**Hand-over after the visit to the robot-learning lab**

The lab needs a modular cube robot: a flat body of cubes that crawls over the floor by swinging its powered joints. They use it to test software that learns to move, and want six a year.

Their software has evolved the body plan, so it is fixed. A head module carries control and power. Behind it come one plain cube, two powered joints in line (the first turns sideways, the second up and down) and a flat cluster of eight plain cubes, in rows of two, three and three as on their sketch. Three more powered joints end in bare paddles, all on one side: on the head and the single cube, swinging sideways, and on the cluster, swinging up and down.

What they ask for:
- Each joint swings 60° either way from straight. Their controller counts on 0.95 N·m at stall and 360°/s unloaded.
- Lying straight, it fits a storage tray of 600 x 350 mm, 130 mm high.
- At most 1.1 kg, ready to run.
- One charge lasts a 15-minute learning session at an average of 20 W. Their chargers take 7.4 V lithium packs.
- The software runs on a Raspberry Pi 3 (board 85 x 56 mm), which rides on board and takes commands by wireless LAN.
- An operator can stop all joints while the computer keeps running.
- They will rebuild the modules into other bodies with hand tools. Any plain cube must join another on any of its four sides, and a joint must mount at quarter turns.

It works indoors, on dry, flat floors, under an overhead tracking camera.

We are a small 3D-printing workshop. There is no tooling for a run this small, and one technician builds each robot by hand.

**Design reasoning**

The body plan is given, so my work is the module, the joint and the head. I number the joints J1 (head paddle), J2 (single cube's paddle), J3 (neck, sideways), J4 (neck, up and down) and J5 (tail paddle).

**What the neck has to lift**

J4 has the hardest job. I expect the cluster with its paddle to weigh about 0.4 kg, and its cubes' middle lies 106 mm from J4. Lifting it clear takes at most 0.4 x 9.81 x 0.106 = 0.42 N·m. Arching the body so that its middle leaves the floor takes more. I estimate 0.55 to 0.62 N·m, still to be tested.

J3 drags the same cluster sideways, 198 mm from its axis: 0.4 x 9.81 x 0.6 x 0.198 = 0.47 N·m at a friction of 0.6. J1 and J2 push at a plate corner 49 mm out. Even with the whole weight of 9.6 N on one paddle, the same friction makes that 0.28 N·m. J5 with half the weight on its corner needs 0.27 N·m, friction included.

A 9 g micro servo gives under 0.2 N·m. A standard 55 g metal-gear servo gives the 0.95 N·m and 360°/s that the lab counts on, so all five joints get one. I allow a third of stall, 0.32 N·m, for long running. The worst cases of J3 and J4 are above that, J4's heave most of all, so the gait must leave the neck flat for half of each 2 s cycle. Half a cycle at 0.62 N·m still heats J4 like a steady 0.62 x √0.5 = 0.44 N·m, so the tail must share the lift as well. The gait drawn does both, for an estimated 0.25 N·m. J3 still drags with the neck flat, so its mean load must be worked out, and I have to ask the lab whether its software can keep to such a gait.

**One hinge, five times**

A horn screwed straight to the next module would leave crosswise moments to the servo's short output shaft. I put a plain pivot opposite the horn instead. A U-shaped frame holds the horn on its upper arm and ends below in an eye. The servo's holder has a pin in that eye, in line with the shaft. J3 passes J4's moment across its own axis, and over the 46 mm between spline and eye 0.95 N·m becomes a pair of 21 N forces.

The pin is 7.2 mm across in an eye reamed to 7.5 mm, with 0.2 mm of end play. The servo's case sits between two lips about 30 mm long, with 0.1 mm of play at each. They take its torque as a couple of 0.95 / 0.030 = 32 N, so the two screws in the far ear mainly hold it down. The frame's horn arm is 16 mm wide and 6.2 mm thick at its root: 950 / (6.2 x 16² / 6) = 3.6 MPa, low enough for PLA even across its layers.

Both pieces print plate down. The eye comes out oval, hence the reaming. The pin prints lying, on support under a flat that doesn't run in the eye.

From the eye's underside to the top of the horn's hub the stack is 52.5 mm, which sets the hinge's end plates at 53 mm square. Each hinge is 77 mm long, 36 from the frame's face to the axis and 41 on to the holder's.

**One face for every module**

The 53 mm plate sets the cube. Corner posts leave a recess 54 mm wide and 2 mm deep on each side. The cube is 63 mm over its walls, 67 mm over its posts and 60 mm high, with the face's middle 30 mm up. Four M2 screws on a 42 mm square hold every joined face, so a plate fits at any quarter turn. At 0.95 N·m each screw sees 950 / (2 x 42) = 11 N, against a preload of about 250 N (0.1 N·m / (0.2 x 2 mm)). Washers of 6 mm keep that to 12 MPa on the PLA. It creeps, so the preload left after some weeks must be tested.

Two cubes meet at their posts, which leaves 4 mm between the walls. A 4 mm link plate fills it, so the screws clamp solid material.

I consider printing the cluster in one piece, but then the lab can't rebuild it. Closed cubes lose on mass: a 2 mm top and bottom add 2 x 59 x 59 x 2 mm³, or 17 g each. Nine of them bring 0.98 kg to about 1.14 kg, over the limit. So the cubes are open above and below, with 2 mm walls and a 45 mm round window in each side for the leads. Screws go in from the open top, and a straight 1.5 mm hex driver reaches them through the 3 mm hole in the opposite wall.

Inserts in the cubes would block those holes for good, and each newly used face would need heat. So the screws end in nuts on 6 mm washers, which a 4 mm spanner holds from inside. They are 12 mm long through a hinge's plate and 16 mm from cube to cube. Two hinges in line are joined with nuts too. Only the core has inserts, in all four faces: its end ribs are in the way of washers, and no driver has to pass its holes.

PLA suits all the printed pieces. It prints flat and stiff, and the robot stays indoors. It softens near 60 °C, so if a servo's case gets that hot, its holder must be PETG. Printing also suits six robots a year with no tooling.

**Head: computer on end, battery behind it**

Laid flat, the computer is 87 mm long over its sockets. That needs a core of at least 97 mm, and the boards would cover the battery. Standing on its USB end, it fits a core 89 mm square with 5 mm walls. Across the 79 mm inside, battery, the ribs behind it, bulkhead, boards and servo plugs take 63 mm and leave 16 mm for the leads to bend.

The computer's lower end stands in a slot, and two screws hold it to the bulkhead. A servo board sits on its header, 11 mm away. The battery is a bought 7.4 V, 3 Ah pack between ribs, gripped by a sponge pad. A thumb through the open floor pushes it out, and it can charge in place through its plug.

A stalled servo draws 1.7 A. Three 5 V rails of 5 A feed two headers each, so a rail sees 3.4 A at most. The computer has its own supply. The converters, fuses and pulse driver aren't in the model yet; their room and heat have to be worked out. A slide switch on the servo board's upper edge cuts only the servo rails, and the computer can cut them too when one stalls. The switch's lever ends 100 mm up, in reach from above and clear of the side paddles, which are 57 mm high.

**Leads across moving joints**

Each servo's lead has slack at the hinges it crosses. J4's lead makes a bight in the single cube, which feeds it as the neck moves. J5's lead can't reach the head, so an extension takes over at the neck. A printed clip in a cable slot of J4's holder keeps that coupling together. Two ties on the core's floor take the pull off the plugs of J2 to J5, and J1's lead has a free loop.

**Building and service**

The technician melts the inserts into the core's four faces and joins the single cube to it, then adds the frames of J1 to J3. Away from the core, the nuts go on once a face's screws are through. Each holder is built up with its servo, slid into its frame and dropped into the eye, and the horn then locks it. Boards, battery and leads come last. To change a servo, he unplugs its lead, cuts any tie round it, takes off the horn and lifts the holder out.

**Check against the brief**

- Swing of 60° either way: missed for the whole robot. Each hinge has it alone, but J2's plate corner runs on a 116 mm circle about J3 and meets the cluster at 46° with the neck flat, sooner when it is pitched. The controller stops J3 at 35° toward the paddles while J2 is straight. J1 and J2 stand 81 mm apart and each sweeps 49 mm, so they can touch too. J1 may pass 25° toward J2 only while J2 is straight or turned away. A spacer in the neck and another between core and single cube must part them, within the 600 - 530 = 70 mm that the tray leaves. Their lengths, the reach of the leads that cross them and the added load on J3 and J4 have to be worked out. The model doesn't have the spacers yet, which holds up its release.
- 0.95 N·m and 360°/s: not shown. The servo's rating at 5 V is exactly that, with nothing over for the voltage lost in leads and plugs. That loss must be worked out and the rails set higher to suit.
- Tray: met without the spacers; the length with them must still be checked. The robot is 511 mm long over its printed parts and about 530 mm with J1's lead loop, 289 mm wide, and about 115 mm high over the battery's wires.
- 1.1 kg: to be tested. The estimate is 0.98 kg without the spacers, the converters and the boards' guard, which must still be added, but printed solid throughout the robot would be over the limit, so the first one gets weighed.
- 15 minutes at 20 W: met on paper. 7.4 V x 3 Ah is 22 Wh, about an hour. To be tested.
- 7.4 V pack and Raspberry Pi 3 with wireless LAN: met.
- Stop with the computer running: met on paper. The slide switch turns off all three servo rails, and the computer's own supply stays on. To be tested.
- Rebuilding: met, with a hex driver and a spanner. The hole opposite a screw must be empty for the driver, so J3's frame comes off before the screws into the core, and J5's before those that join its cube to the next. Their nuts and screws come out with them and leave the holes free.
- Six a year without tooling: met.
- Overhead camera: open. The model has no tracking marker, and I have to ask the lab what its camera follows.

Some weak spots stay open. The joints have no brakes, so the robot must be carried by core and cluster together, or its weight turns J4; the lab hasn't said yet if that will do. The boards stand 40 mm above the core's walls, unprotected, and need a guard that still fits the tray. The side paddles hang 3.5 mm off the floor and push only when the body tilts. If tests show too little tilt, their plates need a lower edge. J4's heating over a full session is the first thing to test.

design.py (build123d, millimetres) builds the pieces and their assembly, and ends with product, the parts list, where each made piece names the folder of its shop programs. Its other words: bodies: what moves as one, the first standing still; joins: how the copies of a body hold; joints: a tree, each at 0 in the pose drawn; flexible: thin and springy; cables: drawn only; order: each copy with the way it comes from, and how far; show: about six seconds of the product at work; in_place: wound, tied or threaded where it sits; yearly: how many are made in a year; spec: the ratings, loads, sizes and flows of such a product; drives: what moves each axis; balances: it walks, flies, swims or balances. Part 1 of 2:

FILE: design.py
"""Flat modular crawler: a core, nine cubes and five servo hinges, printed in PLA and screwed face to face."""

import math

from build123d import *


# Module face, the same on cubes, core and hinges
FACE_Z = 30  # height of a face's middle
BOLT_SQUARE = 42
BOLT_HOLE = 2.4  # ISO 273 clearance for M2
INSERT_HOLE = 3  # takes an M2 heat-set insert, or passes a screw or the bar of a straight 1.5 mm hex driver
INSERT_L = 3
WASHER_D = 6  # captive on each M2 screw: 12 MPa on the PLA at 0.1 N m
WASHER_T = 0.4
SCREW_L = {"Plate screw": 8, "Module screw": 12, "Cube screw": 16}
NUT_W = 4  # ISO 4032 M2
NUT_H = 1.6
RECESS_W = 54  # between the corner posts
RECESS_D = 2
LEDGE_H = 3
WINDOW_D = 45
LEAD_IN = 0.4

# Cube
CUBE_W = 63
CUBE_H = 60
CUBE_WALL = 2
PITCH = CUBE_W + 2 * RECESS_D
POST_R = 0.8
PAD_RISE = 0.4  # the corner pads stand above the rim
PAD_FROM = (BOLT_SQUARE + WASHER_D) / 2 + LEAD_IN  # a pad's side clears the washer beside it
PAD_H = 12.5
BAND_W = 1
BAND_H = 5
CUBE_GRIP = 4.5  # the wall thickens inward round each hole
CUBE_BOSS = 7

# Plates
PLATE_W = 53
PLATE_T = 2
RIM_W = 2
RIM_H = 1.2
SEAT_D = 7.6
SEAT_FLOOR = 1.6  # under the seat's counterbore
PLATE_GRIP = SEAT_FLOOR + INSERT_L
SLOT_L = 16
SLOT_W = 6
SLOT_R = 1
SLOT_AT = 18
RIB_W = 1.2
RIB_H = 0.8
RIB_L = 24
RIB_CELL = 16
LINK_T = 2 * RECESS_D  # fills the two recesses between modules

# Core
CORE_W = 89
CORE_H = 55
CORE_WALL = 5
CORE_R = 1.2
SILL_H = 7
GABLE = [(13, SILL_H), (21, 16), (21, 32.5), (0, 43)]  # half of the middle window
NOTCH = [(0, 48.5), (16, 40), (17.5, 40), (17.5, CORE_H)]  # half of the notch over the chevron; its sharp root is blunted
TALL_SLOT = [(31.5, SILL_H), (39, SILL_H), (39, 47), (26, 47), (31.5, 37)]
RAIL_W = 4.5
RAIL_H = 35
LUG_W = 9
SILL_NOTCH_W = 5
SILL_NOTCH_D = 3
BAR_AT = 13.5
BAR_W = 5
BAR_H = 6
BULKHEAD_X = 9  # carries the boards and holds the battery off them
BULKHEAD_T = 5
BULKHEAD_H = 39
BULKHEAD_EDGE = 4.5  # beside each boss
BULKHEAD_HOLE = 2.9  # ISO 273 clearance for M2.5
BULKHEAD_SINK = (5.4, 2)  # keeps the screws' heads off the battery
BATTERY_RIB = 2.5
END_RIB_X = 24.5  # a rib stops each end of the battery
END_RIB_PLAY = 0.5
END_RIB_LEAD_IN = 7
END_RIB_GAP = (22, 40)  # J1's lead passes the rib between these heights
SADDLE_X = -33  # a saddle on each floor bar takes a tie round two leads
SADDLE_L = 8
SADDLE_H = 15
SADDLE_BRIDGE = 2
TIE = (2.5, 1)  # width and thickness of the strap
TIE_HEAD = (4.7, 3.6, 5)
TIE_PLAY = 1
BOSS_D = 6
FOOT_H = 14  # a ledge and a fence hold the computer's lower end between them
FENCE_T = 4
FENCE_PLAY = 0.4
FOOT_LEAD_IN = 1

# Servo, standard size
SERVO_L = 40.4
SERVO_W = 20
SERVO_NEAR = 10.1  # from the output to the nearer end
SERVO_MID = SERVO_L / 2 - SERVO_NEAR
SERVO_UP = 10  # above the ears' underside
SERVO_DOWN = 26.7
SERVO_SEAMS = (-2, -22)
SERVO_BEVEL = 2.5  # at the far end of the gear cover
EARS_L = 54.5
EAR_W = 18.5
EAR_T = 2.5
EAR_PITCH = (49.5, 10)
EAR_HOLE = 4.4
EYELET_BORE = 3  # an eyelet centres each ear screw in its hole
EYELET_L = 2.4
EYELET_TIGHT = 0.02
EYELET_FLANGE = (6.5, 0.5)
COLLAR_D = 13
COLLAR_H = 1.6
SPLINE_D = 5.9  # 25T hobby servo spline
SPLINE_ROOT = 5.4
SPLINE_TEETH = 25
SPLINE_H = 3.2
SPLINE_TOP = 15.4
SPLINE_TAP = 6  # depth of the M3 thread for the horn's screw
SHAFT_SEAT = 8
GROMMET = (3, 6.5, 3.5)
GROMMET_Z = -22.5

# Hinge: X runs from frame to holder, Z along the servo's shaft, the origin on the axis
FRAME_L = 36
HOLDER_L = 41
EAR_Z = 7
SERVO_PLAY = 0.3
LIP_PLAY = 0.1  # the case is a push fit between the lips
HORN_Z = 22.5  # underside of the horn's arm
HORN_T = 2.5
HORN_HUB_D = 12
HORN_TIP_D = 7
HORN_SCREWS = (15, 28)
HORN_SEAT = EAR_Z + SPLINE_TOP + 1.2  # where the centre screw bears
WEB_W = 16
WEB_T = 6
GUSSET = 6
HORN_ARM_T = 6.2
HORN_ARM_NOSE = 3.5  # bevelled to clear the servo's corners
HORN_ARM_W = 10
HORN_ARM_END = 11
EYE_D = 22
EYE_T = 3
EYE_NECK = 14
PIVOT_HOLE = 7.5  # reamed
PIVOT_PLAY = 0.3
PIVOT_FLAT = 2.6  # from the axis: the print's support stands on this flat, which doesn't run in the eye
THRUST_D = 12  # a collar round the pin bears on the eye
THRUST_H = 0.3
END_PLAY = 0.2
ARM_W = 25
ARM_ROOT_W = 32
LIP_H = 3.5
LIP_GUSSET = 7
ARM_BOTTOM = -PLATE_W / 2 + EYE_T + END_PLAY + THRUST_H
ARM_TOP = EAR_Z - SERVO_DOWN
BLOCK_X = SERVO_L - SERVO_NEAR + SERVO_PLAY
BLOCK_FLARE = 3
SHOULDER_H = 2.5  # a ledge to each side of the ear
EAR_SCREW_X = SERVO_MID + EAR_PITCH[0] / 2
EAR_PILOT = 2.3
EAR_PILOT_DEPTH = 12
HORN_PILOT = 1.7
HORN_PILOT_DEPTH = 7

# Raspberry Pi 3 and its HAT outline: X runs down from the card end, Z to the parts' side
PI_L = 85
PI_W = 56
PI_T = 1.4
HAT_L = 65
HAT_T = 1.6
BOARD_R = 3
BOARD_HOLE = 2.7
BOARD_HOLES = [(x, y) for x in (3.5, 61.5) for y in (3.5, 52.5)]
PIN_PITCH = 2.54
PIN_W = 0.64
PIN_OUT = 6
PIN_TAIL = 2.8
PIN_HOLE = 1
BAR_T = 2.5
USB = (17, 13.2, 16)
USB_LIP = 0.6  # flared along the outer edge of each mouth
USB_AT = (29, 47)
GPIO_AT = (32.5, 52.5)
GPIO_PINS = 20
SOCKET_H = 8.5
STACK_GAP = BAR_T + SOCKET_H
STACK_AT = (7, 36.5, 95)  # the computer's corner in the core; the boards stand upright
CHANNELS = [(43, 7.5 + 5.75 * k) for k in range(6)]  # servo headers
INLET_AT = (10, 15)  # between the pins of the battery header
INLET_PITCH = 5.08
INLET_HOLE = 1.4
INLET = (12, 12, 8.6)  # MSTB 2.5 header, 5.08 mm
INLET_POCKET = (8, 10.2, 6.4)
BATTERY_PLUG = (8, 10.2, 11)
INLET_PIN = 0.98
SWITCH = (6, 12, 5)  # the slide switch that stops the joints
SWITCH_AT = (3, 36)  # flush with the servo board's upper edge
SWITCH_LEVER = (5, 2, 2)
SWITCH_THROW = 2
PLUG = (7.9, 2.6, 14)  # JR servo plug
CONTACT_W = 1.5
CONTACT_GRIP = 0.02  # a spring contact is this much narrower than its pin
COUPLER = (10.4, 4, 18)
COUPLER_DEPTH = 9
COUPLER_AT = 4  # from the plate's flat face to the plug's tip
CHANNEL_OF = (0, 1, 5, 4, 2)  # the headers of J1 to J5

# Coupling clip: X runs through the slot toward the neck, from the plate's flat face
CLIP_PLAY = 0.1
CLIP_W = 15.6
CLIP_H = SLOT_W - 2 * CLIP_PLAY
CLIP_WALL = 1.6
CLIP_CHAMFER = 0.6
CLIP_FLANGE = 2
CLIP_ARM = 1.2
CLIP_SLIT = 1.2
CLIP_BARB = (0.5, 3)  # beyond the slot's end, and the length of its ramp
CLIP_NOTCH = (6.8, 1.6)  # passes the wires

# Battery
BATTERY = (19, 68, 55)
BATTERY_X = 27
BATTERY_R = 3
SLEEVE_EDGE = (4, 0.3)  # the shrink sleeve laps over each end
FOAM = (24, 16, 10)  # soft sponge, squeezed 30% by the battery; 20 to 40% if that is 1 mm thinner or thicker
FOAM_SINK = 3.5  # its pocket in the bulkhead
FOAM_PLAY = 0.5
FOAM_R = 2
FOAM_Z = 27

# Cluster, in pitches from the cube at the neck, and the faces that are screwed together
CLUSTER = [(0, 0), (-1, 0), (-1, 1), (-2, 1), (-1, 2), (0, 1), (0, 2), (1, 2)]
TREE = [(0, 1), (2, 1), (2, 3), (2, 4), (5, 0), (5, 6), (6, 7)]  # the cube with the nuts, and the cube with the screws' heads

NECK_YAW = 2
TAIL_DROOP = 4
SWING = 60
STALL_TORQUE = 0.95
SERVO_SPEED = 360
# Middle, swing, phase and lowest angle of each joint's oscillator. The neck lies flat for half of each cycle, and the tail shares its lift: 0.25 N m rms on J4
GAIT = [(0, 40, -90, -SWING), (0, 40, -90, -SWING), (0, 30, 0, -SWING), (-15, 30, 90, 0), (10, 30, 135, -SWING)]
GAIT_STEP = 45
GAIT_SECONDS = 2
GAIT_CYCLES = 3
WIRE_D = 1.3
BATTERY_WIRE_D = 1.8

UP = (Align.CENTER, Align.CENTER, Align.MIN)
DOWN = (Align.CENTER, Align.CENTER, Align.MAX)
SIDES = [Plane.XZ.rotated((0, 0, turn)) for turn in (0, 90, 180, 270)]


def bolt_square():
    return GridLocations(BOLT_SQUARE, BOLT_SQUARE, 2, 2)


def both_sides(half):
    """The corners of an outline that is symmetric about its upright middle line."""
    return half + [(-x, y) for x, y in reversed(half) if x]


def make_cube():
    inner = CUBE_W - 2 * CUBE_WALL
    post = (PITCH - RECESS_W) / 2
    pad = CUBE_W / 2 - PAD_FROM
    taper = RECESS_W / 2 - PAD_FROM
    seat = CUBE_W / 2 - CUBE_GRIP
    low, high = FACE_Z - BOLT_SQUARE / 2, FACE_Z + BOLT_SQUARE / 2
    with BuildPart() as cube:
        Box(CUBE_W, CUBE_W, CUBE_H - PAD_RISE, align=UP)
        for length, width in ((PITCH, RECESS_W), (RECESS_W, PITCH)):
            Box(length, width, LEDGE_H, align=UP)
        with BuildSketch() as room:
            Rectangle(inner, inner)
        extrude(amount=CUBE_H - PAD_RISE - BAND_H - BAND_W, mode=Mode.SUBTRACT)
        with BuildSketch(Plane.XY.offset(CUBE_H - PAD_RISE - BAND_H - BAND_W)):  # the rim thickens inward
            add(room.sketch)
        extrude(amount=BAND_W, taper=45, mode=Mode.SUBTRACT)
        Box(inner - 2 * BAND_W, inner - 2 * BAND_W, CUBE_H, align=UP, mode=Mode.SUBTRACT)
        with BuildSketch():  # corner posts
            with GridLocations(PITCH - post, PITCH - post, 2, 2):
                Rectangle(post, post)
            fillet([v for v in vertices() if min(abs(v.X), abs(v.Y)) > CUBE_W / 2], POST_R)
        extrude(amount=CUBE_H)
        with BuildSketch() as pads:
            with GridLocations(CUBE_W - pad, CUBE_W - pad, 2, 2):
                Rectangle(pad, pad)
        extrude(amount=PAD_H)
        with BuildSketch(Plane.XY.offset(CUBE_H)):
            add(pads.sketch)
        extrude(amount=-PAD_H)
        with BuildPart(mode=Mode.PRIVATE) as corbel:  # carries an upper pad without support
            for z, size in ((CUBE_H - PAD_H - 2 * taper, pad - taper), (CUBE_H - PAD_H, pad)):
                with BuildSketch(Plane.XY.offset(z)):
                    with Locations((CUBE_W / 2, CUBE_W / 2)):
                        Rectangle(size, size, align=Align.MAX)
            loft()
        with PolarLocations(0, 4):
            add(corbel.part)
        with BuildSketch(*[side.offset(way * (BOLT_SQUARE / 2 + CUBE_BOSS / 4)) for side in SIDES for way in (-1, 1)]):  # bosses from each hole to its pad
            Polygon((inner / 2, 0), (inner / 2, low + CUBE_BOSS / 2), (seat, low + CUBE_BOSS / 2), (seat, 0), align=None)
            Polygon((inner / 2, high - CUBE_BOSS / 2 - CUBE_GRIP + CUBE_WALL), (inner / 2, CUBE_H - BAND_H), (seat, CUBE_H - BAND_H), (seat, high - CUBE_BOSS / 2), align=None)
        extrude(amount=3 * CUBE_BOSS / 4, both=True)
        for side in SIDES[:2]:
            with BuildSketch(side):
                with Locations((0, FACE_Z)):
                    Circle(WINDOW_D / 2)
                    with bolt_square():
                        Circle(INSERT_HOLE / 2)
            extrude(amount=PITCH, both=True, mode=Mode.SUBTRACT)
        chamfer(cube.faces().sort_by(Axis.Z)[0].outer_wire().edges(), LEAD_IN)
    return cube.part


def make_link_plate():
    with BuildPart() as plate:
        with BuildSketch():
            RectangleRounded(PLATE_W, PLATE_W, POST_R)
            Circle(WINDOW_D / 2, mode=Mode.SUBTRACT)
            with bolt_square():
                Circle(BOLT_HOLE / 2, mode=Mode.SUBTRACT)
        extrude(amount=LINK_T)
        chamfer([e for face in plate.faces().filter_by(Axis.Z) for e in face.outer_wire().edges()], LEAD_IN)
    return plate.part


def make_core():
    inner = CORE_W - 2 * CORE_WALL
    bosses = [(STACK_AT[1] - y, STACK_AT[2] - x) for x, y in BOARD_HOLES[2:]]
    bulkhead_y = (bosses[0][0] + bosses[1][0]) / 2
    bulkhead_w = bosses[0][0] - bosses[1][0] + 2 * BULKHEAD_EDGE
    fence = STACK_AT[0] - PI_T - USB[2] - USB_LIP - FENCE_PLAY
    battery_back = BATTERY_X + BATTERY[0] / 2
    stop = BATTERY[1] / 2 + END_RIB_PLAY
    slope = inner / 2 - stop
    with BuildPart() as core:
        with BuildSketch():
            RectangleRounded(CORE_W, CORE_W, CORE_R)
            Rectangle(inner, inner, mode=Mode.SUBTRACT)
        extrude(amount=CORE_H)
        fillet(core.faces().sort_by(Axis.Z)[-1].edges(), POST_R)
        with BuildSketch(*[side.offset(CORE_W / 2) for side in SIDES]):  # rails and a lug locate a plate
            with Locations(*[(way * (RECESS_W + RAIL_W) / 2, RAIL_H / 2) for way in (-1, 1)]):
                Rectangle(RAIL_W, RAIL_H)
            with Locations((0, LEDGE_H / 2)):
                Rectangle(LUG_W, LEDGE_H)
        extrude(amount=RECESS_D)
        fillet([e for e in core.edges().filter_by(Axis.Z) if max(abs(e.center().X), abs(e.center().Y)) > CORE_W / 2 + RECESS_D / 2], POST_R)
        for side in SIDES[:2]:
            with BuildSketch(side):
                Polygon(*both_sides(GABLE), align=None)
                Polygon(*both_sides(NOTCH), align=None)
                Polygon(*TALL_SLOT, align=None)
                Polygon(*[(-x, z) for x, z in reversed(TALL_SLOT)], align=None)
                with Locations((0, SILL_H)):
                    Rectangle(SILL_NOTCH_W, 2 * SILL_NOTCH_D)
                with Locations((0, FACE_Z)):
                    with bolt_square():
                        Circle(INSERT_HOLE / 2)
            extrude(amount=CORE_W / 2, both=True, mode=Mode.SUBTRACT)
        with BuildSketch():  # lattice floor
            with GridLocations(2 * BAR_AT, 0, 2, 1):
                Rectangle(BAR_W, inner)
            with GridLocations(0, 2 * BAR_AT, 1, 2):
                Rectangle(inner, BAR_W)
        extrude(amount=BAR_H)
        with BuildSketch(Plane.YZ.offset(BULKHEAD_X)):
            with Locations((bulkhead_y, BULKHEAD_H / 2)):
                Rectangle(bulkhead_w, BULKHEAD_H)
        extrude(amount=BULKHEAD_T)
        with BuildSketch(Plane.YZ.offset(BULKHEAD_X)):
            with Locations(*bosses):
                Circle(BOSS_D / 2)
        extrude(amount=STACK_AT[0] - BULKHEAD_X)
        with Locations(Plane.YZ.offset(BULKHEAD_X + BULKHEAD_T)):
            with Locations(*bosses):
                CounterBoreHole(BULKHEAD_HOLE / 2, BULKHEAD_SINK[0] / 2, BULKHEAD_SINK[1], BULKHEAD_X + BULKHEAD_T - STACK_AT[0])
        with BuildSketch(Plane.YZ.offset(BULKHEAD_X + BULKHEAD_T)):  # the pad's pocket
            with Locations((0, FOAM_Z)):
                RectangleRounded(FOAM[0] + 2 * FOAM_PLAY, FOAM[1] + 2 * FOAM_PLAY, FOAM_R)
        extrude(amount=-FOAM_SINK, mode=Mode.SUBTRACT)
        with BuildSketch(Plane.XZ.offset(-bulkhead_y)):  # the ledge behind the computer's board
            Polygon((STACK_AT[0], 0), (BULKHEAD_X, 0), (BULKHEAD_X, FOOT_H + BULKHEAD_X - STACK_AT[0]), (STACK_AT[0], FOOT_H), align=None)
        extrude(amount=bulkhead_w / 2, both=True)
        with BuildSketch(Plane.XZ.offset(sum(USB_AT) / 2 - STACK_AT[1])):  # the fence before its USB sockets
            Polygon((fence - FENCE_T, 0), (fence, 0), (fence, FOOT_H - FOOT_LEAD_IN), (fence - FOOT_LEAD_IN, FOOT_H), (fence - FENCE_T, FOOT_H), align=None)
        extrude(amount=(USB_AT[1] - USB_AT[0] + USB[1]) / 2, both=True)
        with BuildSketch(*[Plane.XZ.offset(way * RECESS_W / 2) for way in (-1, 1)]):  # battery ribs with a lead-in
            Polygon((battery_back, 0), (inner / 2, 0), (inner / 2, BULKHEAD_H + BAR_W), (battery_back, BULKHEAD_H), align=None)
        extrude(amount=BATTERY_RIB / 2, both=True)
        with BuildSketch(Plane.YZ.offset(END_RIB_X)):  # end ribs centre the battery as it goes in, and keep it off the walls
            Polygon((stop, 0), (inner / 2, 0), (inner / 2, END_RIB_GAP[0] + slope), (stop, END_RIB_GAP[0]), align=None)
            Polygon((stop, END_RIB_GAP[1]), (inner / 2, END_RIB_GAP[1] - slope), (inner / 2, CORE_H - POST_R), (stop, CORE_H - END_RIB_LEAD_IN), align=None)
            mirror(about=Plane.YZ)
        extrude(amount=BATTERY_RIB / 2, both=True)
        with Locations(*[(SADDLE_X, way * BAR_AT, 0) for way in (-1, 1)]):
            Box(SADDLE_L, BAR_W, SADDLE_H, align=UP)
            with Locations((0, 0, SADDLE_H - SADDLE_BRIDGE)):
                Box(TIE[0] + TIE_PLAY, BAR_W, TIE[1] + TIE_PLAY, align=DOWN, mode=Mode.SUBTRACT)
    return core.part


def hinge_plate():
    """The square plate of frame and holder, its flat face on z = 0 and its slots to either side of x."""
    field = PLATE_W - 2 * RIM_W
    with BuildPart() as plate:
        with BuildSketch():
            RectangleRounded(PLATE_W, PLATE_W, POST_R)
        extrude(amount=PLATE_T + RIM_H)
        chamfer([e for face in plate.faces().filter_by(Axis.Z) for e in face.edges()], LEAD_IN)
        with Locations((0, 0, PLATE_T)):
            Box(field, field, RIM_H, align=UP, mode=Mode.SUBTRACT)
        with BuildSketch(Plane.XY.offset(PLATE_T)):  # crossed ribs
            with GridLocations(field - RIB_CELL, RIB_CELL, 2, 2):
                for turn in (45, -45):
                    SlotOverall(RIB_L, RIB_W, rotation=turn)
            Rectangle(field, 2 * RIB_CELL + RIB_W, mode=Mode.INTERSECT)
            Rectangle(SLOT_L + 2 * RIB_W, PLATE_W, mode=Mode.SUBTRACT)
        extrude(amount=RIB_H)
        with BuildSketch():
            with GridLocations(0, 2 * SLOT_AT, 1, 2):
                RectangleRounded(SLOT_L, SLOT_W, SLOT_R)
        extrude(amount=PLATE_T + RIM_H, mode=Mode.SUBTRACT)
        chamfer([e for wire in plate.faces().sort_by(Axis.Z)[0].inner_wires() for e in wire.edges()], LEAD_IN)
        with Locations((0, 0, PLATE_GRIP)):  # a seat round each hole bears the washer of a screw or a nut
            with bolt_square():
                Cylinder(SEAT_D / 2, PLATE_GRIP - PLATE_T, align=DOWN)
                CounterBoreHole(BOLT_HOLE / 2, INSERT_HOLE / 2, INSERT_L, PLATE_GRIP)
    return plate.part


def make_hinge_frame():
    root = PLATE_T - FRAME_L
    web = root + WEB_T
    bottom = -PLATE_W / 2
    eye_top = bottom + EYE_T
    arm_under = HORN_Z - HORN_ARM_T
    with BuildPart() as frame:
        with BuildSketch(Plane.XZ):  # the fork, from the side
            Polygon((root, bottom), (EYE_D / 2, bottom), (EYE_D / 2, eye_top), (web + GUSSET, eye_top), (web, eye_top + GUSSET), (web, arm_under - GUSSET),
                    (web + GUSSET, arm_under), (-HORN_ARM_END - HORN_ARM_NOSE, arm_under), (-HORN_ARM_END, arm_under + HORN_ARM_NOSE),
                    (-HORN_ARM_END, HORN_Z), (root, HORN_Z), align=None)
        extrude(amount=EYE_D / 2, both=True)
        with BuildPart(mode=Mode.INTERSECT):  # and from above: the eye below, the horn's arm on top
            with BuildSketch() as eye:
                Polygon((root, -WEB_W / 2), (web, -WEB_W / 2), (web + GUSSET, -EYE_NECK / 2), (0, -EYE_NECK / 2),
                        (0, EYE_NECK / 2), (web + GUSSET, EYE_NECK / 2), (web, WEB_W / 2), (root, WEB_W / 2), align=None)
                Circle(EYE_D / 2)
                fillet(eye.vertices().filter_by_position(Axis.X, -EYE_D / 2, -1), GUSSET)
            extrude(amount=bottom)
            with BuildSketch() as arm:
                Polygon((root, -WEB_W / 2), (web, -WEB_W / 2), (-HORN_ARM_END, -HORN_ARM_W / 2), (-HORN_ARM_END, HORN_ARM_W / 2), (web, WEB_W / 2), (root, WEB_W / 2), align=None)
                fillet(arm.vertices().group_by(Axis.X)[-1], HORN_ARM_W / 4)
            extrude(amount=HORN_Z)
        with Locations(Plane((-FRAME_L, 0, 0), x_dir=(0, 0, 1), z_dir=(1, 0, 0))):
            add(hinge_plate())
        with Locations((0, 0, eye_top)):
            CounterSinkHole(PIVOT_HOLE / 2, PIVOT_HOLE / 2 + LEAD_IN, EYE_T, counter_sink_angle=90)
        with Locations(*[(-x, 0, HORN_Z) for x in HORN_SCREWS]):
            Cylinder(HORN_PILOT / 2, HORN_PILOT_DEPTH, align=DOWN, mode=Mode.SUBTRACT)
    return frame.part


def make_servo_holder():
    """The servo stands on the arm between two lips, which take its torque; the collar takes the pull along its shaft."""
    root = HOLDER_L - PLATE_T
    cradle = SERVO_W + 2 * LIP_PLAY
    lip_top = ARM_TOP + LIP_H
    with BuildPart() as holder:
        with BuildSketch(Plane.XY.offset(ARM_BOTTOM)):  # the arm under the servo
            Polygon((0, -ARM_W / 2), (BLOCK_X, -ARM_W / 2), (root, -ARM_ROOT_W / 2), (root, ARM_ROOT_W / 2), (BLOCK_X, ARM_W / 2), (0, ARM_W / 2), align=None)
            Circle(ARM_W / 2)
        extrude(amount=lip_top - ARM_BOTTOM)
        chamfer(holder.faces().sort_by(Axis.Z)[-1].edges().sort_by(Axis.X)[:-1], LIP_H / 4)
        with BuildSketch(Plane.YZ.offset(BLOCK_X)):  # leaves a lip with a lead-in to each side of the case
            Polygon(*both_sides([(cradle / 2, ARM_TOP), (cradle / 2, lip_top - LEAD_IN), (cradle / 2 + LEAD_IN, lip_top)]), align=None)
        extrude(amount=-2 * SERVO_L, mode=Mode.SUBTRACT)
        with Locations((0, 0, ARM_TOP)):
            Box(ARM_W, ARM_W, LIP_H, align=(Align.MAX, Align.CENTER, Align.MIN), mode=Mode.SUBTRACT)
        with BuildSketch(Plane.XY.offset(ARM_TOP)):  # the block under the far ear
            Polygon((BLOCK_X, -SERVO_W / 2), (root - BLOCK_FLARE, -SERVO_W / 2), (root, -SERVO_W / 2 - BLOCK_FLARE),
                    (root, SERVO_W / 2 + BLOCK_FLARE), (root - BLOCK_FLARE, SERVO_W / 2), (BLOCK_X, SERVO_W / 2), align=None)
        extrude(amount=EAR_Z - ARM_TOP)
        with BuildSketch(Plane.XY.offset(EAR_Z)):  # its shoulders
            Polygon((BLOCK_X, -cradle / 2 - LEAD_IN), (root, -ARM_W / 2 - RIB_W), (root, ARM_W / 2 + RIB_W), (BLOCK_X, cradle / 2 + LEAD_IN), align=None)
        extrude(amount=-SHOULDER_H)
        with BuildSketch(Plane.XZ):  # gussets rise from the lips to the plate, and a heel ties the arm to its rim
            Polygon((BLOCK_X, ARM_TOP), (root, ARM_TOP), (root, lip_top + LIP_GUSSET), (BLOCK_X, lip_top - LIP_H / 4), align=None)
            Polygon((BLOCK_X, ARM_BOTTOM), (root, ARM_BOTTOM - RIM_W), (root, ARM_BOTTOM), align=None)
        extrude(amount=ARM_W / 2, both=True)
        with BuildSketch(Plane.XY.offset(ARM_BOTTOM)):  # pivot pin, in line with the output
            Circle((PIVOT_HOLE - PIVOT_PLAY) / 2)
            with Locations((PIVOT_FLAT, 0)):
                Rectangle(PIVOT_HOLE, PIVOT_HOLE, align=(Align.MIN, Align.CENTER), mode=Mode.SUBTRACT)
        extrude(amount=-THRUST_H - END_PLAY - EYE_T)
        chamfer(holder.faces().sort_by(Axis.Z)[0].edges(), LEAD_IN)
        with Locations((0, 0, ARM_BOTTOM)):
            Cylinder(THRUST_D / 2, THRUST_H, align=DOWN)
        with Locations(Plane((HOLDER_L, 0, 0), x_dir=(0, 0, 1), z_dir=(-1, 0, 0))):
            add(hinge_plate())
        with Locations((EAR_SCREW_X, 0, EAR_Z)):
            with GridLocations(0, EAR_PITCH[1], 1, 2):
                CounterSinkHole(EAR_PILOT / 2, EAR_PILOT / 2 + LEAD_IN, EAR_PILOT_DEPTH, counter_sink_angle=90)
    return holder.part


def make_coupling_clip():
    """A tray that keeps the extension's socket and J5's plug together; it snaps into a cable slot from inside the cube."""
    front = COUPLER_AT + COUPLER[2] - COUPLER_DEPTH + CLIP_PLAY
    back = COUPLER_AT - PLUG[2] - CLIP_PLAY
    catch = PLATE_T + CLIP_PLAY
    edge = CLIP_W / 2 - CLIP_CHAMFER
    with BuildPart() as clip:
        with BuildSketch():
            with Locations(((front + back) / 2, 0)):
                RectangleRounded(front - back + 2 * CLIP_WALL, CLIP_W, CLIP_WALL)
            Rectangle(CLIP_FLANGE, CLIP_W + 2 * CLIP_FLANGE, align=(Align.MAX, Align.CENTER))
            Polygon((catch, CLIP_W / 2), (catch + CLIP_BARB[1], CLIP_W / 2), (catch, SLOT_L / 2 + CLIP_BARB[0]), align=None)
            mirror(about=Plane.XZ)
            with Locations((0, CLIP_W / 2), (0, -CLIP_W / 2)):  # frees the tip of each arm
                Rectangle(CLIP_SLIT, 2 * CLIP_ARM, align=(Align.MIN, Align.CENTER), mode=Mode.SUBTRACT)
            with GridLocations(0, CLIP_W - 2 * CLIP_ARM - CLIP_SLIT, 1, 2):  # and its side
                Rectangle(front - CLIP_SLIT / 2, CLIP_SLIT, align=(Align.MIN, Align.CENTER), mode=Mode.SUBTRACT)
        extrude(amount=CLIP_H)
        with BuildSketch(Plane.YZ):  # bevelled to pass the slot's round corners
            Polygon(*both_sides([(edge, 0), (edge + CLIP_H / 2, CLIP_H / 2), (edge, CLIP_H)]), align=None)
        extrude(amount=PLATE_W, both=True, mode=Mode.INTERSECT)
        with BuildSketch(Plane.XY.offset(CLIP_WALL)):  # the coupling's bed
            with Locations((back, 0)):
                Rectangle(front - back, COUPLER[0] + 2 * CLIP_PLAY, align=(Align.MIN, Align.CENTER))
            Rectangle(front - CLIP_SLIT / 2, CLIP_W - 2 * CLIP_ARM, align=(Align.MIN, Align.CENTER))
        extrude(amount=CLIP_H, mode=Mode.SUBTRACT)
        with Locations((0, 0, CLIP_WALL + (COUPLER[1] - CLIP_NOTCH[1]) / 2)):
            Box(PLATE_W, CLIP_NOTCH[0], CLIP_H, align=UP, mode=Mode.SUBTRACT)
    return clip.part


def spline_outline():
    with BuildSketch() as spline:
        Polygon(*[Vector((SPLINE_D if k % 2 else SPLINE_ROOT) / 2, 0).rotate(Axis.Z, 180 * k / SPLINE_TEETH) for k in range(2 * SPLINE_TEETH)], align=None)
    return spline.sketch


def make_servo_case():
    with BuildPart() as case:
        with BuildSketch(Plane.XY.offset(-SERVO_DOWN)):
            with Locations((SERVO_MID, 0)):
                RectangleRounded(SERVO_L, SERVO_W, 1.5)
        extrude(amount=SERVO_DOWN + SERVO_UP)
        chamfer([e for face in case.faces().filter_by(Axis.Z) for e in face.edges()], 0.8)
        with BuildSketch(Plane.XZ):
            with Locations((SERVO_L - SERVO_NEAR, SERVO_UP)):
                RegularPolygon(SERVO_BEVEL, 4)
        extrude(amount=SERVO_W / 2, both=True, mode=Mode.SUBTRACT)
        with BuildSketch(*[Plane.XY.offset(z) for z in SERVO_SEAMS]):  # gear cover, body and bottom cover
            with Locations((SERVO_MID, 0)):
                Rectangle(SERVO_L + 1, SERVO_W + 1)
                RectangleRounded(SERVO_L - 0.6, SERVO_W - 0.6, 1.2, mode=Mode.SUBTRACT)
        extrude(amount=0.3, mode=Mode.SUBTRACT)
        with BuildSketch():  # ears with open holes
            with Locations((SERVO_MID, 0)):
                RectangleRounded(EARS_L, EAR_W, 1.5)
                with GridLocations(*EAR_PITCH, 2, 2):
                    Circle(EAR_HOLE / 2, mode=Mode.SUBTRACT)
                with GridLocations(EARS_L, EAR_PITCH[1], 2, 2):
                    Rectangle(EAR_HOLE, EAR_HOLE / 2, mode=Mode.SUBTRACT)
        extrude(amount=EAR_T)
        with BuildSketch(Plane.XZ):  # a rib on each ear
            with Locations((SERVO_MID, EAR_T)):
                Trapezoid(EARS_L - 1, 2, 17, align=(Align.CENTER, Align.MIN))
        extrude(amount=0.75, both=True)
        with Locations((0, 0, SERVO_UP)):
            Cylinder(SERVO_W / 2 - 1, COLLAR_H / 2, align=UP)
            Cylinder(COLLAR_D / 2, COLLAR_H, align=UP)
        with BuildSketch(Plane.XY.offset(SERVO_UP)):  # step over the middle gears
            with Locations((SERVO_L / 2 - 2, 0)):
                RectangleRounded(14, 16, 1)
            with Locations((SERVO_L / 2 - 8, 0)):
                Circle(5)
        extrude(amount=COLLAR_H / 2)
        with Locations((0, 0, SERVO_UP + COLLAR_H)):
            Cylinder(SPLINE_D / 2 + 0.05, SHAFT_SEAT, align=DOWN, mode=Mode.SUBTRACT)
        with Locations((SERVO_MID, 0, -SERVO_DOWN)):  # the four case screws
            with GridLocations(SERVO_L - 6, SERVO_W - 6, 2, 2):
                Cylinder(1.9, 1.5, align=UP, mode=Mode.SUBTRACT)
                Cone(1.2, 1.6, 1.5, align=UP)
                for turn in (0, 90):
                    Box(1.8, 0.5, 0.8, rotation=(0, 0, turn), align=UP, mode=Mode.SUBTRACT)
        with Locations((-SERVO_NEAR, 0, GROMMET_Z)):
            Box(2 * GROMMET[0], GROMMET[1] - 0.8, GROMMET[2] - 0.8)
            with GridLocations(GROMMET[0] / 2, 0, 4, 1):  # the grommet's ribs
                Box(0.9, GROMMET[1], GROMMET[2])
    return case.part


def make_ear_eyelet():
    with BuildPart() as eyelet:
        Cylinder((EAR_HOLE + EYELET_TIGHT) / 2, EYELET_L, align=DOWN)
        chamfer(eyelet.edges().sort_by(Axis.Z)[0], 0.3)
        Cylinder(EYELET_FLANGE[0] / 2, EYELET_FLANGE[1], align=UP)
        Hole(EYELET_BORE / 2)
    return eyelet.part


def make_servo_output():
    with BuildPart() as output:
        with Locations((0, 0, SPLINE_TOP - SPLINE_H)):
            Cylinder(SPLINE_D / 2, SPLINE_TOP - SPLINE_H - (SERVO_UP + COLLAR_H - SHAFT_SEAT), align=DOWN)
        with BuildSketch(Plane.XY.offset(SPLINE_TOP)):
            add(spline_outline())
        extrude(amount=-SPLINE_H)
        with Locations((0, 0, SPLINE_TOP)):
            Cylinder(1.5, SPLINE_TAP, align=DOWN, mode=Mode.SUBTRACT)
    return output.part


def make_servo_horn():
    top = EAR_Z + SPLINE_TOP
    with BuildPart() as horn:
        with BuildSketch(Plane.XY.offset(HORN_Z)):
            Circle(HORN_HUB_D / 2)
            with Locations((-HORN_SCREWS[1], 0)):
                Circle(HORN_TIP_D / 2)
            Polygon((0, HORN_HUB_D / 2 - 0.5), (-HORN_SCREWS[1], HORN_TIP_D / 2), (-HORN_SCREWS[1], -HORN_TIP_D / 2), (0, 0.5 - HORN_HUB_D / 2), align=None)
            with Locations(*[(-x, 0) for x in HORN_SCREWS]):
                Circle(1.2, mode=Mode.SUBTRACT)
            with Locations((-sum(HORN_SCREWS) / 2, 0)):
                Circle(0.8, mode=Mode.SUBTRACT)
        extrude(amount=HORN_T)
        with Locations((0, 0, top - SPLINE_H)):
            Cylinder(HORN_HUB_D / 2 - 1, HORN_Z + HORN_T + 1 - top + SPLINE_H, align=UP)
        with BuildSketch(Plane.XY.offset(top)):
            add(spline_outline())
        extrude(amount=-SPLINE_H, mode=Mode.SUBTRACT)
        with Locations((0, 0, top)):
            Cylinder(1.6, HORN_T, align=UP, mode=Mode.SUBTRACT)
        with Locations((0, 0, HORN_SEAT)):
            Cylinder(3.2, HORN_T, align=UP, mode=Mode.SUBTRACT)
    return horn.part


def gpio_pins():
    return GridLocations(PIN_PITCH, PIN_PITCH, GPIO_PINS, 2)


def servo_pins():
    return GridLocations(PIN_PITCH, 0, 3, 1)


def board_outline(length):
    with BuildSketch() as outline:
        RectangleRounded(length, PI_W, BOARD_R, align=Align.MIN)
        with Locations(*BOARD_HOLES):
            Circle(BOARD_HOLE / 2, mode=Mode.SUBTRACT)
    return outline.sketch


def make_computer_board():
    with BuildPart() as board:
        extrude(board_outline(PI_L), amount=PI_T)
    return board.part


def make_computer_ports():
    with BuildPart() as ports:
        with Locations((76.5, 10.25, PI_T)):  # network
            Box(21, 16, 13.5, align=UP)
        with Locations((81, 10.25, PI_T + 2)):
            Box(12, 12, 9, align=UP, mode=Mode.SUBTRACT)
        with Locations(*[(78.5, y, PI_T) for y in USB_AT]):  # two double USB sockets
            Box(*USB, align=UP)
            with Locations((USB[0] / 2, 0, USB[2])):
                Box(USB_LIP, USB[1] - 2, USB_LIP, align=(Align.MAX, Align.CENTER, Align.MIN))
        with Locations(*[(82.5, y, PI_T + z) for y in USB_AT for z in (1.5, 9.5)]):
            Box(9, 12.2, 5, align=UP, mode=Mode.SUBTRACT)
        with Locations((32, 4.5, PI_T)):  # HDMI
            Box(15, 11.5, 6, align=UP)
        with Locations((10.6, 2, PI_T)):  # micro USB
            Box(7.5, 5.5, 2.6, align=UP)
        with Locations((9, 28, 0)):  # card holder
            Box(12, 14, 1.4, align=DOWN)
        with Locations((9, 41, 0)):  # radio
            Box(7, 6, 1, align=DOWN)
    return ports.part


def make_computer_chips():
    with BuildPart() as chips:
        with Locations((*GPIO_AT, PI_T)):
            Box(GPIO_PINS * PIN_PITCH, 2 * PIN_PITCH, BAR_T, align=UP)
        with Locations((27, 31, PI_T)):  # processor
            Box(14, 14, 1.2, align=UP)
        with Locations((57, 35, PI_T)):  # hub
            Box(9, 9, 1, align=UP)
        with Locations((53.5, 5, PI_T)):  # audio jack
            Box(7, 14, 6, align=UP)
        with Locations((45, 11.5, PI_T)):  # camera and display sockets
            Box(4, 22, 5.5, align=UP)
        with Locations((4, 28, PI_T)):
            Box(4, 22, 5.5, align=UP)
        with Locations((36, 30, 0)):  # memory
            Box(12, 12, 1, align=DOWN)
        with Locations((23, 14, 0), (24, 38, 0), (51, 22, 0), (52, 40, 0)):  # rows of small capacitors
            with GridLocations(3.5, 3, 3, 3):
                Box(1.6, 0.8, 0.6, align=DOWN)
        with Locations((3, 28, -0.2)):  # the memory card's end
            Box(5, 11, 0.8, align=(Align.MAX, Align.CENTER, Align.MAX))
    return chips.part


def make_computer_pins():
    with BuildPart() as pins:
        with Locations((*GPIO_AT, PI_T + BAR_T)):
            with gpio_pins():
                Box(PIN_W, PIN_W, PIN_OUT, align=UP)
        with Locations((*GPIO_AT, 0)):
            with gpio_pins():
                Box(PIN_W, PIN_W, 1.4, align=DOWN)
    return pins.part


def make_servo_board():
    with BuildPart() as board:
        extrude(board_outline(HAT_L), amount=HAT_T)
        with BuildSketch():
            with Locations(GPIO_AT):
                with gpio_pins():
                    Circle(PIN_HOLE / 2)
            with Locations(*CHANNELS):
                with servo_pins():
                    Circle(PIN_HOLE / 2)
            with Locations(SWITCH_AT):
                with switch_pins():
                    Circle(PIN_HOLE / 2)
            with Locations(INLET_AT):
                with inlet_poles():
                    Circle(INLET_HOLE / 2)
        extrude(amount=HAT_T, mode=Mode.SUBTRACT)
    return board.part


def make_stacking_socket():
    with BuildPart() as socket:
        Box(GPIO_PINS * PIN_PITCH, 2 * PIN_PITCH, SOCKET_H, align=DOWN)
        with gpio_pins():
            Box(PIN_W, PIN_W / 2, PIN_TAIL, align=UP)
        with Locations((0, 0, -SOCKET_H)):
            with gpio_pins():
                Box(PIN_W, PIN_W, PIN_OUT + 0.5, align=UP, mode=Mode.SUBTRACT)
    return socket.part


def make_header_pins():
    with BuildPart() as pins:
        with Locations((0, 0, -PIN_TAIL)):
            with servo_pins():
                Box(PIN_W, PIN_W, PIN_TAIL + BAR_T + PIN_OUT, align=UP)
    return pins.part


def make_servo_header():
    with BuildPart() as header:
        Box(3 * PIN_PITCH, PIN_PITCH, BAR_T, align=UP)
        with servo_pins():
            Box(PIN_W, PIN_W, BAR_T, align=UP, mode=Mode.SUBTRACT)
    return header.part


def plug_outline():
    """Two chamfered corners key a servo plug."""
    with BuildSketch() as outline:
        Rectangle(*PLUG[:2])
        chamfer(outline.vertices().group_by(Axis.Y)[-1], 0.6)
    return outline.sketch


def make_servo_plug():
    with BuildPart() as plug:
        extrude(plug_outline(), amount=PLUG[2])
        with servo_pins():
            Box(CONTACT_W, CONTACT_W, PLUG[2], align=UP, mode=Mode.SUBTRACT)
    return plug.part


def make_plug_contacts():
    with BuildPart() as contacts:
        with servo_pins():
            Box(CONTACT_W, CONTACT_W, PLUG[2], align=UP)
            Box(PIN_W - CONTACT_GRIP, PIN_W - CONTACT_GRIP, PIN_OUT + 1, align=UP, mode=Mode.SUBTRACT)
    return contacts.part


def make_extension_pins():
    with BuildPart() as pins:
        with servo_pins():
            Box(CONTACT_W, CONTACT_W, COUPLER[2] - COUPLER_DEPTH, align=DOWN)
            Box(PIN_W, PIN_W, PIN_OUT, align=UP)
    return pins.part


def make_extension_socket():
    with BuildPart() as socket:
        with Locations((0, 0, COUPLER_DEPTH)):
            Box(*COUPLER, align=DOWN)
        fillet(socket.edges().filter_by(Axis.Z), 0.5)
        extrude(plug_outline(), amount=COUPLER_DEPTH, mode=Mode.SUBTRACT)
        with servo_pins():
            Box(CONTACT_W, CONTACT_W, COUPLER[2], align=DOWN, mode=Mode.SUBTRACT)
    return socket.part


def switch_pins():
    return GridLocations(0, PIN_PITCH, 1, 3)


def make_stop_switch():
    """Its lever stands out over the board's upper edge and slides along it."""
    with BuildPart() as switch:
        Box(*SWITCH, align=UP)
        with Locations((-SWITCH[0] / 2, SWITCH_THROW / 2, SWITCH[2] / 2)):
            Box(*SWITCH_LEVER, align=(Align.MAX, Align.CENTER, Align.CENTER))
        with switch_pins():
            Box(PIN_W, PIN_W, PIN_TAIL, align=DOWN)
    return switch.part


def inlet_poles():
    return GridLocations(0, INLET_PITCH, 1, 2)


def make_battery_pin():
    with BuildPart() as pin:
        with Locations((INLET_PIN / 2, 0, INLET[2] / 2)):
            Box(INLET_AT[0] - 1, INLET_PIN, INLET_PIN, align=(Align.MAX, Align.CENTER, Align.CENTER))
        with Locations((0, 0, INLET[2] / 2)):
            Box(INLET_PIN, INLET_PIN, INLET[2] / 2 + PIN_TAIL, align=DOWN)
    return pin.part


def make_battery_header():
    mouth = -INLET_AT[0]
    with BuildPart() as header:
        with Locations((mouth, 0, 0)):
            Box(*INLET, align=(Align.MIN, Align.CENTER, Align.MIN))
        with Locations((mouth, 0, INLET[2] / 2)):
            Box(*INLET_POCKET, align=(Align.MIN, Align.CENTER, Align.CENTER), mode=Mode.SUBTRACT)
        with Locations((mouth, 0, (INLET[2] + INLET_POCKET[2]) / 2)):  # key
            Box(INLET_POCKET[0], 1.2, 1, align=(Align.MIN, Align.CENTER, Align.MAX))
        with inlet_poles():
            add(make_battery_pin(), mode=Mode.SUBTRACT)
    return header.part


def make_battery_contact():
    with BuildPart() as contact:
        with Locations((INLET_POCKET[0], 0, INLET[2] / 2)):
            Box(INLET_POCKET[0] + BATTERY_PLUG[0] - 1, 3, 3, align=(Align.MAX, Align.CENTER, Align.CENTER))
            Box(INLET_POCKET[0], INLET_PIN - CONTACT_GRIP, INLET_PIN - CONTACT_GRIP, align=(Align.MAX, Align.CENTER, Align.CENTER), mode=Mode.SUBTRACT)
    return contact.part


def make_battery_plug():
    with BuildPart() as plug:
        Box(*BATTERY_PLUG, align=(Align.MAX, Align.CENTER, Align.MIN))
        chamfer(plug.edges().filter_by(Axis.Y).group_by(Axis.X)[0], 1.2)
        with Locations((0, 0, INLET[2] / 2)):
            Box(*INLET_POCKET, align=(Align.MIN, Align.CENTER, Align.CENTER))
            with inlet_poles():
                Box(2 * (INLET_POCKET[0] + BATTERY_PLUG[0]), 3, 3, mode=Mode.SUBTRACT)
        with Locations((0, 0, (INLET[2] + INLET_POCKET[2]) / 2)):  # keyway
            Box(INLET_POCKET[0], 1.2, 1, align=(Align.MIN, Align.CENTER, Align.MAX), mode=Mode.SUBTRACT)
        with Locations((-BATTERY_PLUG[0] / 2, 0, BATTERY_PLUG[2])):  # wells of the clamp screws
            with inlet_poles():
                Cylinder(1.8, 2, align=DOWN, mode=Mode.SUBTRACT)
    return plug.part


def make_battery():
    with BuildPart() as battery:
        with BuildSketch(Plane.XZ):
            with Locations((0, BATTERY[2] / 2)):
                SlotOverall(BATTERY[2], BATTERY[0], rotation=90)
        extrude(amount=BATTERY[1] / 2, both=True)
        fillet([e for face in battery.faces().filter_by(Axis.Y) for e in face.edges()], BATTERY_R)
        with BuildSketch(*[side.offset(BATTERY[1] / 2) for side in SIDES[::2]]):
            with Locations((0, BATTERY[2] / 2)):
                SlotOverall(BATTERY[2] - 2 * SLEEVE_EDGE[0], BATTERY[0] - 2 * SLEEVE_EDGE[0], rotation=90)
        extrude(amount=-SLEEVE_EDGE[1], mode=Mode.SUBTRACT)
    return battery.part


def make_battery_pad():
    with BuildPart() as pad:
        with BuildSketch():
            RectangleRounded(*FOAM[:2], FOAM_R)
        extrude(amount=FOAM[2])
    return pad.part


def make_standoff():
    with BuildPart() as standoff:
        with BuildSketch():
            RegularPolygon(2.5, 6, major_radius=False, rotation=30)
            Circle(1.25, mode=Mode.SUBTRACT)
        extrude(amount=STACK_GAP)
    return standoff.part


def make_button_screw(d, length):
    head_d, head_h, key = {2.5: (4.7, 1.4, 1.5), 3: (5.7, 1.65, 2)}[d]  # ISO 7380
    with BuildPart() as screw:
        with BuildSketch(Plane.XZ):
            with BuildLine():
                Polyline((0.6 * key, head_h), (0, head_h), (0, -length), (0.38 * d, -length), (d / 2, 0.12 * d - length), (d / 2, 0), (head_d / 2, 0), (head_d / 2, 0.15 * head_h))
                RadiusArc((head_d / 2, 0.15 * head_h), (0.6 * key, head_h), -0.6 * head_d)
            make_face()
        revolve(axis=Axis.Z)
        with BuildSketch(Plane.XY.offset(head_h)):
            RegularPolygon(key / 2, 6, major_radius=False)
        extrude(amount=-0.65 * head_h, mode=Mode.SUBTRACT)
    return screw.part


def make_tapping_screw(d, length):
    head_d, head_h = 1.9 * d, 0.83 * d
    with BuildPart() as screw:
        with BuildSketch(Plane.XZ):
            Polygon((0, -length), (0.1 * d, -length), (d / 2, 0.8 * d - length), (d / 2, 0), (head_d / 2, 0), (head_d / 2, head_h), (0, head_h), align=None)
            fillet(vertices().group_by(Axis.X)[-1].sort_by(Axis.Y)[-1], 0.45 * head_h)
        revolve(axis=Axis.Z)
        with Locations((0, 0, head_h)):
            for turn in (0, 90):
                Box(d, d / 4, head_h / 2, rotation=(0, 0, turn), align=DOWN, mode=Mode.SUBTRACT)
    return screw.part


def make_cap_screw(length):
    """ISO 4762 M2 with its captive washer, whose underside lies on z = 0."""
    with BuildPart() as screw:
        with Locations((0, 0, WASHER_T)):
            Cylinder(1.9, 2, align=UP)
            Cylinder(1, length, align=DOWN)
        chamfer([screw.edges().sort_by(Axis.Z)[k] for k in (0, -1)], 0.2)
        Cylinder(WASHER_D / 2, WASHER_T, align=UP)
        with BuildSketch(Plane.XY.offset(WASHER_T + 2)):
            RegularPolygon(0.75, 6, major_radius=False)
        extrude(amount=-1.1, mode=Mode.SUBTRACT)
    return screw.part


def make_insert():
    with BuildPart() as insert:
        Cylinder(INSERT_HOLE / 2, INSERT_L, align=DOWN)
        Hole(1)
    return insert.part


def make_nut():
    """M2 nut under its washer, whose upper face lies on z = 0."""
    with BuildPart() as nut:
        Cylinder(WASHER_D / 2, WASHER_T, align=DOWN)
        with BuildSketch(Plane.XY.offset(-WASHER_T)):
            RegularPolygon(NUT_W / 2, 6, major_radius=False)
        extrude(amount=-NUT_H)
        Hole(1)
        Cylinder(1.1, WASHER_T, align=DOWN, mode=Mode.SUBTRACT)
    return nut.part


def make_cable_tie():
    """Drawn tight round a saddle's bridge and the two flat leads on it; z = 0 is the bridge's top."""
    high = SADDLE_BRIDGE + 2 * WIRE_D
    with BuildPart() as tie:
        with BuildSketch(Plane.YZ):
            with Locations((0, high / 2 - SADDLE_BRIDGE)):
                RectangleRounded(BAR_W + 2 * TIE[1], high + 2 * TIE[1], TIE[1])
                Rectangle(BAR_W, high, mode=Mode.SUBTRACT)
        extrude(amount=TIE[0] / 2, both=True)
        with BuildSketch(Plane.XY.offset(2 * WIRE_D)):  # the head, its tail cut flush
            with Locations((0, (BAR_W + TIE[1]) / 2)):
                RectangleRounded(TIE_HEAD[0], TIE_HEAD[2], TIE[1])
        extrude(amount=TIE_HEAD[1])
    return tie.part


# Where the modules stand
def at(origin, x_dir, z_dir):
    return Plane(origin, x_dir=x_dir, z_dir=z_dir).location


def point(place, x=0, y=0, z=0):
    return (place * Pos(x, y, z)).position


def heading(place, x, y, z):
    return point(place, x, y, z) - point(place)


def side_face(module, width, turn):
    """The middle of a module's side: z points out of it, y up; turn is 0 for the side toward +x."""
    return module * Rot(0, 0, turn) * at((width / 2, 0, FACE_Z), (0, 1, 0), (1, 0, 0))


def hinge_on(face, horn):
    """A hinge whose frame lies on this face, with its horn toward the face's x or y."""
    return face * at((0, 0, FRAME_L), (0, 0, 1), horn)


CUBES = [Pos(i * PITCH, j * PITCH, 0) for i, j in CLUSTER]
J4 = at((CUBE_W / 2 + HOLDER_L, 0, FACE_Z), (-1, 0, 0), (0, -1, 0))
NECK = J4 * Pos(-FRAME_L - HOLDER_L, 0, 0) * Rot(90, 0, 0)  # J3's holder
J3 = NECK * Rot(0, 0, -NECK_YAW)
LONE_CUBE = J3 * Pos(-FRAME_L - CUBE_W / 2, 0, -FACE_Z) * Rot(0, 0, 180)
CORE = LONE_CUBE * Pos(CUBE_W / 2 + LINK_T + CORE_W / 2, 0, 0)
J1 = hinge_on(side_face(CORE, CORE_W, 90), (0, 1, 0))
J2 = hinge_on(side_face(LONE_CUBE, CUBE_W, 90), (0, 1, 0))
J5 = hinge_on(side_face(CUBES[6], CUBE_W, 90), (1, 0, 0))
FRAMES = [J1, J2, J3, J4, J5]
HOLDERS = [J1, J2, NECK, J4, J5 * Rot(0, 0, TAIL_DROOP)]
POSE = [0, 0, NECK_YAW, 0, TAIL_DROOP]
COMPUTER = CORE * at(STACK_AT, (0, 0, -1), (-1, 0, 0))
HAT = COMPUTER * Pos(0, 0, PI_T + STACK_GAP)
HAT_TOP = HAT * Pos(0, 0, HAT_T)
PLUGS = [HAT_TOP * Pos(*CHANNELS[k], BAR_T) for k in CHANNEL_OF]
INLET_MOUTH = HAT_TOP * Pos(0, INLET_AT[1], 0)
CLIP = Pos(CUBE_W / 2, 0, FACE_Z + SLOT_AT - CLIP_H / 2)
COUPLING = CLIP * at((COUPLER_AT, 0, CLIP_WALL + COUPLER[1] / 2), (0, 1, 0), (-1, 0, 0))
TIES = [CORE * Pos(SADDLE_X, way * BAR_AT, SADDLE_H) for way in (-1, 1)]
EARS = [place * Pos(EAR_SCREW_X, way * EAR_PITCH[1] / 2, EAR_Z + EAR_T) for place in HOLDERS for way in (-1, 1)]
PACK = CORE * Pos(BATTERY_X, 0, BAR_H)

# Screwed faces: the middle of the face that the washers bear on (z toward the heads), how far the nuts lie behind it, and the screw. The first and the last are on the core, which has inserts instead
TURNS = {(1, 0): 0, (0, 1): 90, (-1, 0): 180, (0, -1): 270}
LINKS = [side_face(CUBES[a], CUBE_W, TURNS[CLUSTER[b][0] - CLUSTER[a][0], CLUSTER[b][1] - CLUSTER[a][1]]) for a, b in TREE] + [side_face(CORE, CORE_W, 180)]
PLATED = [side_face(CORE, CORE_W, 90), side_face(LONE_CUBE, CUBE_W, 90), side_face(LONE_CUBE, CUBE_W, 180), side_face(CUBES[0], CUBE_W, 0), side_face(CUBES[6], CUBE_W, 90)]
SCREWED = [
    (PLATED[0] * Pos(0, 0, PLATE_GRIP), PLATE_GRIP, "Plate screw"),
    *[(face * Pos(0, 0, PLATE_GRIP), PLATE_GRIP + CUBE_GRIP, "Module screw") for face in PLATED[1:]],
    (J4 * at((PLATE_GRIP - FRAME_L, 0, 0), (0, 0, 1), (1, 0, 0)), 2 * PLATE_GRIP, "Module screw"),
    *[(face * Pos(0, 0, LINK_T + CUBE_GRIP), LINK_T + 2 * CUBE_GRIP, "Cube screw") for face in LINKS[:-1]],
    (LINKS[-1] * Pos(0, 0, LINK_T + CUBE_GRIP), LINK_T + CUBE_GRIP, "Module screw"),
]
NECK_FACE = len(PLATED)
BOLTS = [(face * corner, grip, screw) for face, grip, screw in SCREWED for corner in bolt_square().local_locations]
NUTS = [place * Pos(0, 0, -grip) for place, grip, _ in BOLTS[4:-4]]
CORE_FACES = [side_face(CORE, CORE_W, turn) for turn in (0, 90, 180, 270)]


def heads(piece):
    return [place for place, _, screw in BOLTS if screw == piece]


if __name__ == "__main__":
    cube, link_plate, frame, holder = make_cube(), make_link_plate(), make_hinge_frame(), make_servo_holder()
    case, output, horn, header, plug = make_servo_case(), make_servo_output(), make_servo_horn(), make_servo_header(), make_servo_plug()
    plate_screw, module_screw, cube_screw = (make_cap_screw(length) for length in SCREW_L.values())
    pins, contacts = make_header_pins(), make_plug_contacts()
    centre_screw, board_screw, bulkhead_screw = make_button_screw(3, 6), make_button_screw(2.5, 6), make_button_screw(2.5, 10)
    ear_screw, horn_screw, insert, standoff = make_tapping_screw(2.9, 13), make_tapping_screw(2.2, 8), make_insert(), make_standoff()
    eyelet, tie, nut = make_ear_eyelet(), make_cable_tie(), make_nut()
    assembly = Compound(children=[
        CORE * make_core(),  # Core-1
        *[place * cube for place in CUBES + [LONE_CUBE]],  # Cube
        *[place * link_plate for place in LINKS],  # Link plate
        J1 * frame,  # Blue hinge frame-1
        *[place * frame for place in FRAMES[1:]],  # White hinge frame
        *[HOLDERS[k] * holder for k in (0, 1, 4)],  # Blue servo holder
        *[HOLDERS[k] * holder for k in (2, 3)],  # White servo holder
        *[place * Pos(0, 0, EAR_Z) * case for place in HOLDERS],  # Servo case
        *[place * Pos(0, 0, EAR_Z) * output for place in FRAMES],  # Servo output
        *[place * horn for place in FRAMES],  # Servo horn
        *[place * Pos(0, 0, HORN_SEAT) * centre_screw for place in FRAMES],  # Centre screw
        *[place * Pos(-x, 0, HORN_Z + HORN_T) * horn_screw for place in FRAMES for x in HORN_SCREWS],  # Horn screw
        *[place * eyelet for place in EARS],  # Ear eyelet
        *[place * Pos(0, 0, EYELET_FLANGE[1]) * ear_screw for place in EARS],  # Ear screw
        *[place * plate_screw for place in heads("Plate screw")],  # Plate screw
        *[place * module_screw for place in heads("Module screw")],  # Module screw
        *[place * cube_screw for place in heads("Cube screw")],  # Cube screw
        *[place * nut for place in NUTS],  # Nut
        *[face * corner * insert for face in CORE_FACES for corner in bolt_square().local_locations],  # Insert
        COMPUTER * make_computer_board(),  # Computer board-1
        COMPUTER * make_computer_ports(),  # Computer ports-1
        COMPUTER * make_computer_chips(),  # Computer chips-1
        COMPUTER * make_computer_pins(),  # Computer pins-1
        HAT * make_servo_board(),  # Servo board-1
        HAT * Pos(*GPIO_AT) * make_stacking_socket(),  # Stacking socket-1
        *[HAT_TOP * Pos(*spot) * header for spot in CHANNELS],  # Servo header
        *[HAT_TOP * Pos(*spot) * pins for spot in CHANNELS],  # Header pins
        HAT_TOP * Pos(*SWITCH_AT) * make_stop_switch(),  # Stop switch-1
        HAT_TOP * Pos(*INLET_AT) * make_battery_header(),  # Battery header-1
        *[HAT_TOP * Pos(*INLET_AT) * pole * make_battery_pin() for pole in inlet_poles().local_locations],  # Battery pin
        *[COMPUTER * Pos(*hole, PI_T) * standoff for hole in BOARD_HOLES],  # Standoff
        *[HAT_TOP * Pos(*hole) * board_screw for hole in BOARD_HOLES],  # Board screw
        *[COMPUTER * Pos(*hole) * Rot(180, 0, 0) * board_screw for hole in BOARD_HOLES[:2]],  # Board screw
        *[COMPUTER * Pos(*hole, STACK_AT[0] - BULKHEAD_X - BULKHEAD_T + BULKHEAD_SINK[1]) * Rot(180, 0, 0) * bulkhead_screw for hole in BOARD_HOLES[2:]],  # Bulkhead screw
        *[place * plug for place in PLUGS + [COUPLING]],  # Servo plug
        *[place * contacts for place in PLUGS + [COUPLING]],  # Plug contacts
        COUPLING * make_extension_socket(),  # Extension socket-1
        COUPLING * make_extension_pins(),  # Extension pins-1
        CLIP * make_coupling_clip(),  # Coupling clip-1
        *[place * tie for place in TIES],  # Cable tie
        INLET_MOUTH * make_battery_plug(),  # Battery plug-1
        *[INLET_MOUTH * pole * make_battery_contact() for pole in inlet_poles().local_locations],  # Battery contact
        PACK * make_battery(),  # Battery-1
        CORE * at((BULKHEAD_X + BULKHEAD_T - FOAM_SINK, 0, FOAM_Z), (0, 1, 0), (1, 0, 0)) * make_battery_pad(),  # Battery pad-1
    ])


def copies(piece, *numbers):
    return [f"{piece}-{n}" for n in numbers]


FRAME_NAMES = ["Blue hinge frame-1", *copies("White hinge frame", 1, 2, 3, 4)]
HOLDER_NAMES = [*copies("Blue servo holder", 1, 2), *copies("White servo holder", 1, 2), "Blue servo holder-3"]
SCREW_KINDS = [screw for _, _, screw in BOLTS]
SCREW_NAMES = [f"{piece}-{SCREW_KINDS[:n + 1].count(piece)}" for n, piece in enumerate(SCREW_KINDS)]
JOINTS = ["J1 core paddle", "J2 cube paddle", "J3 neck yaw", "J4 neck pitch", "J5 tail paddle"]
PARENT_BODIES = ["core", "core", "core", "neck", "cluster"]
CHILD_BODIES = ["core paddle", "cube paddle", "neck", "cluster", "tail paddle"]


def swinging(k):
    """What swings with the holder of hinge k."""
    return [HOLDER_NAMES[k], f"Servo case-{k + 1}", *copies("Ear eyelet", 2 * k + 1, 2 * k + 2), *copies("Ear screw", 2 * k + 1, 2 * k + 2)]


def standing(k):
    """What stands with the frame of hinge k."""
    return [FRAME_NAMES[k], f"Servo output-{k + 1}", f"Servo horn-{k + 1}", f"Centre screw-{k + 1}", *copies("Horn screw", 2 * k + 1, 2 * k + 2)]
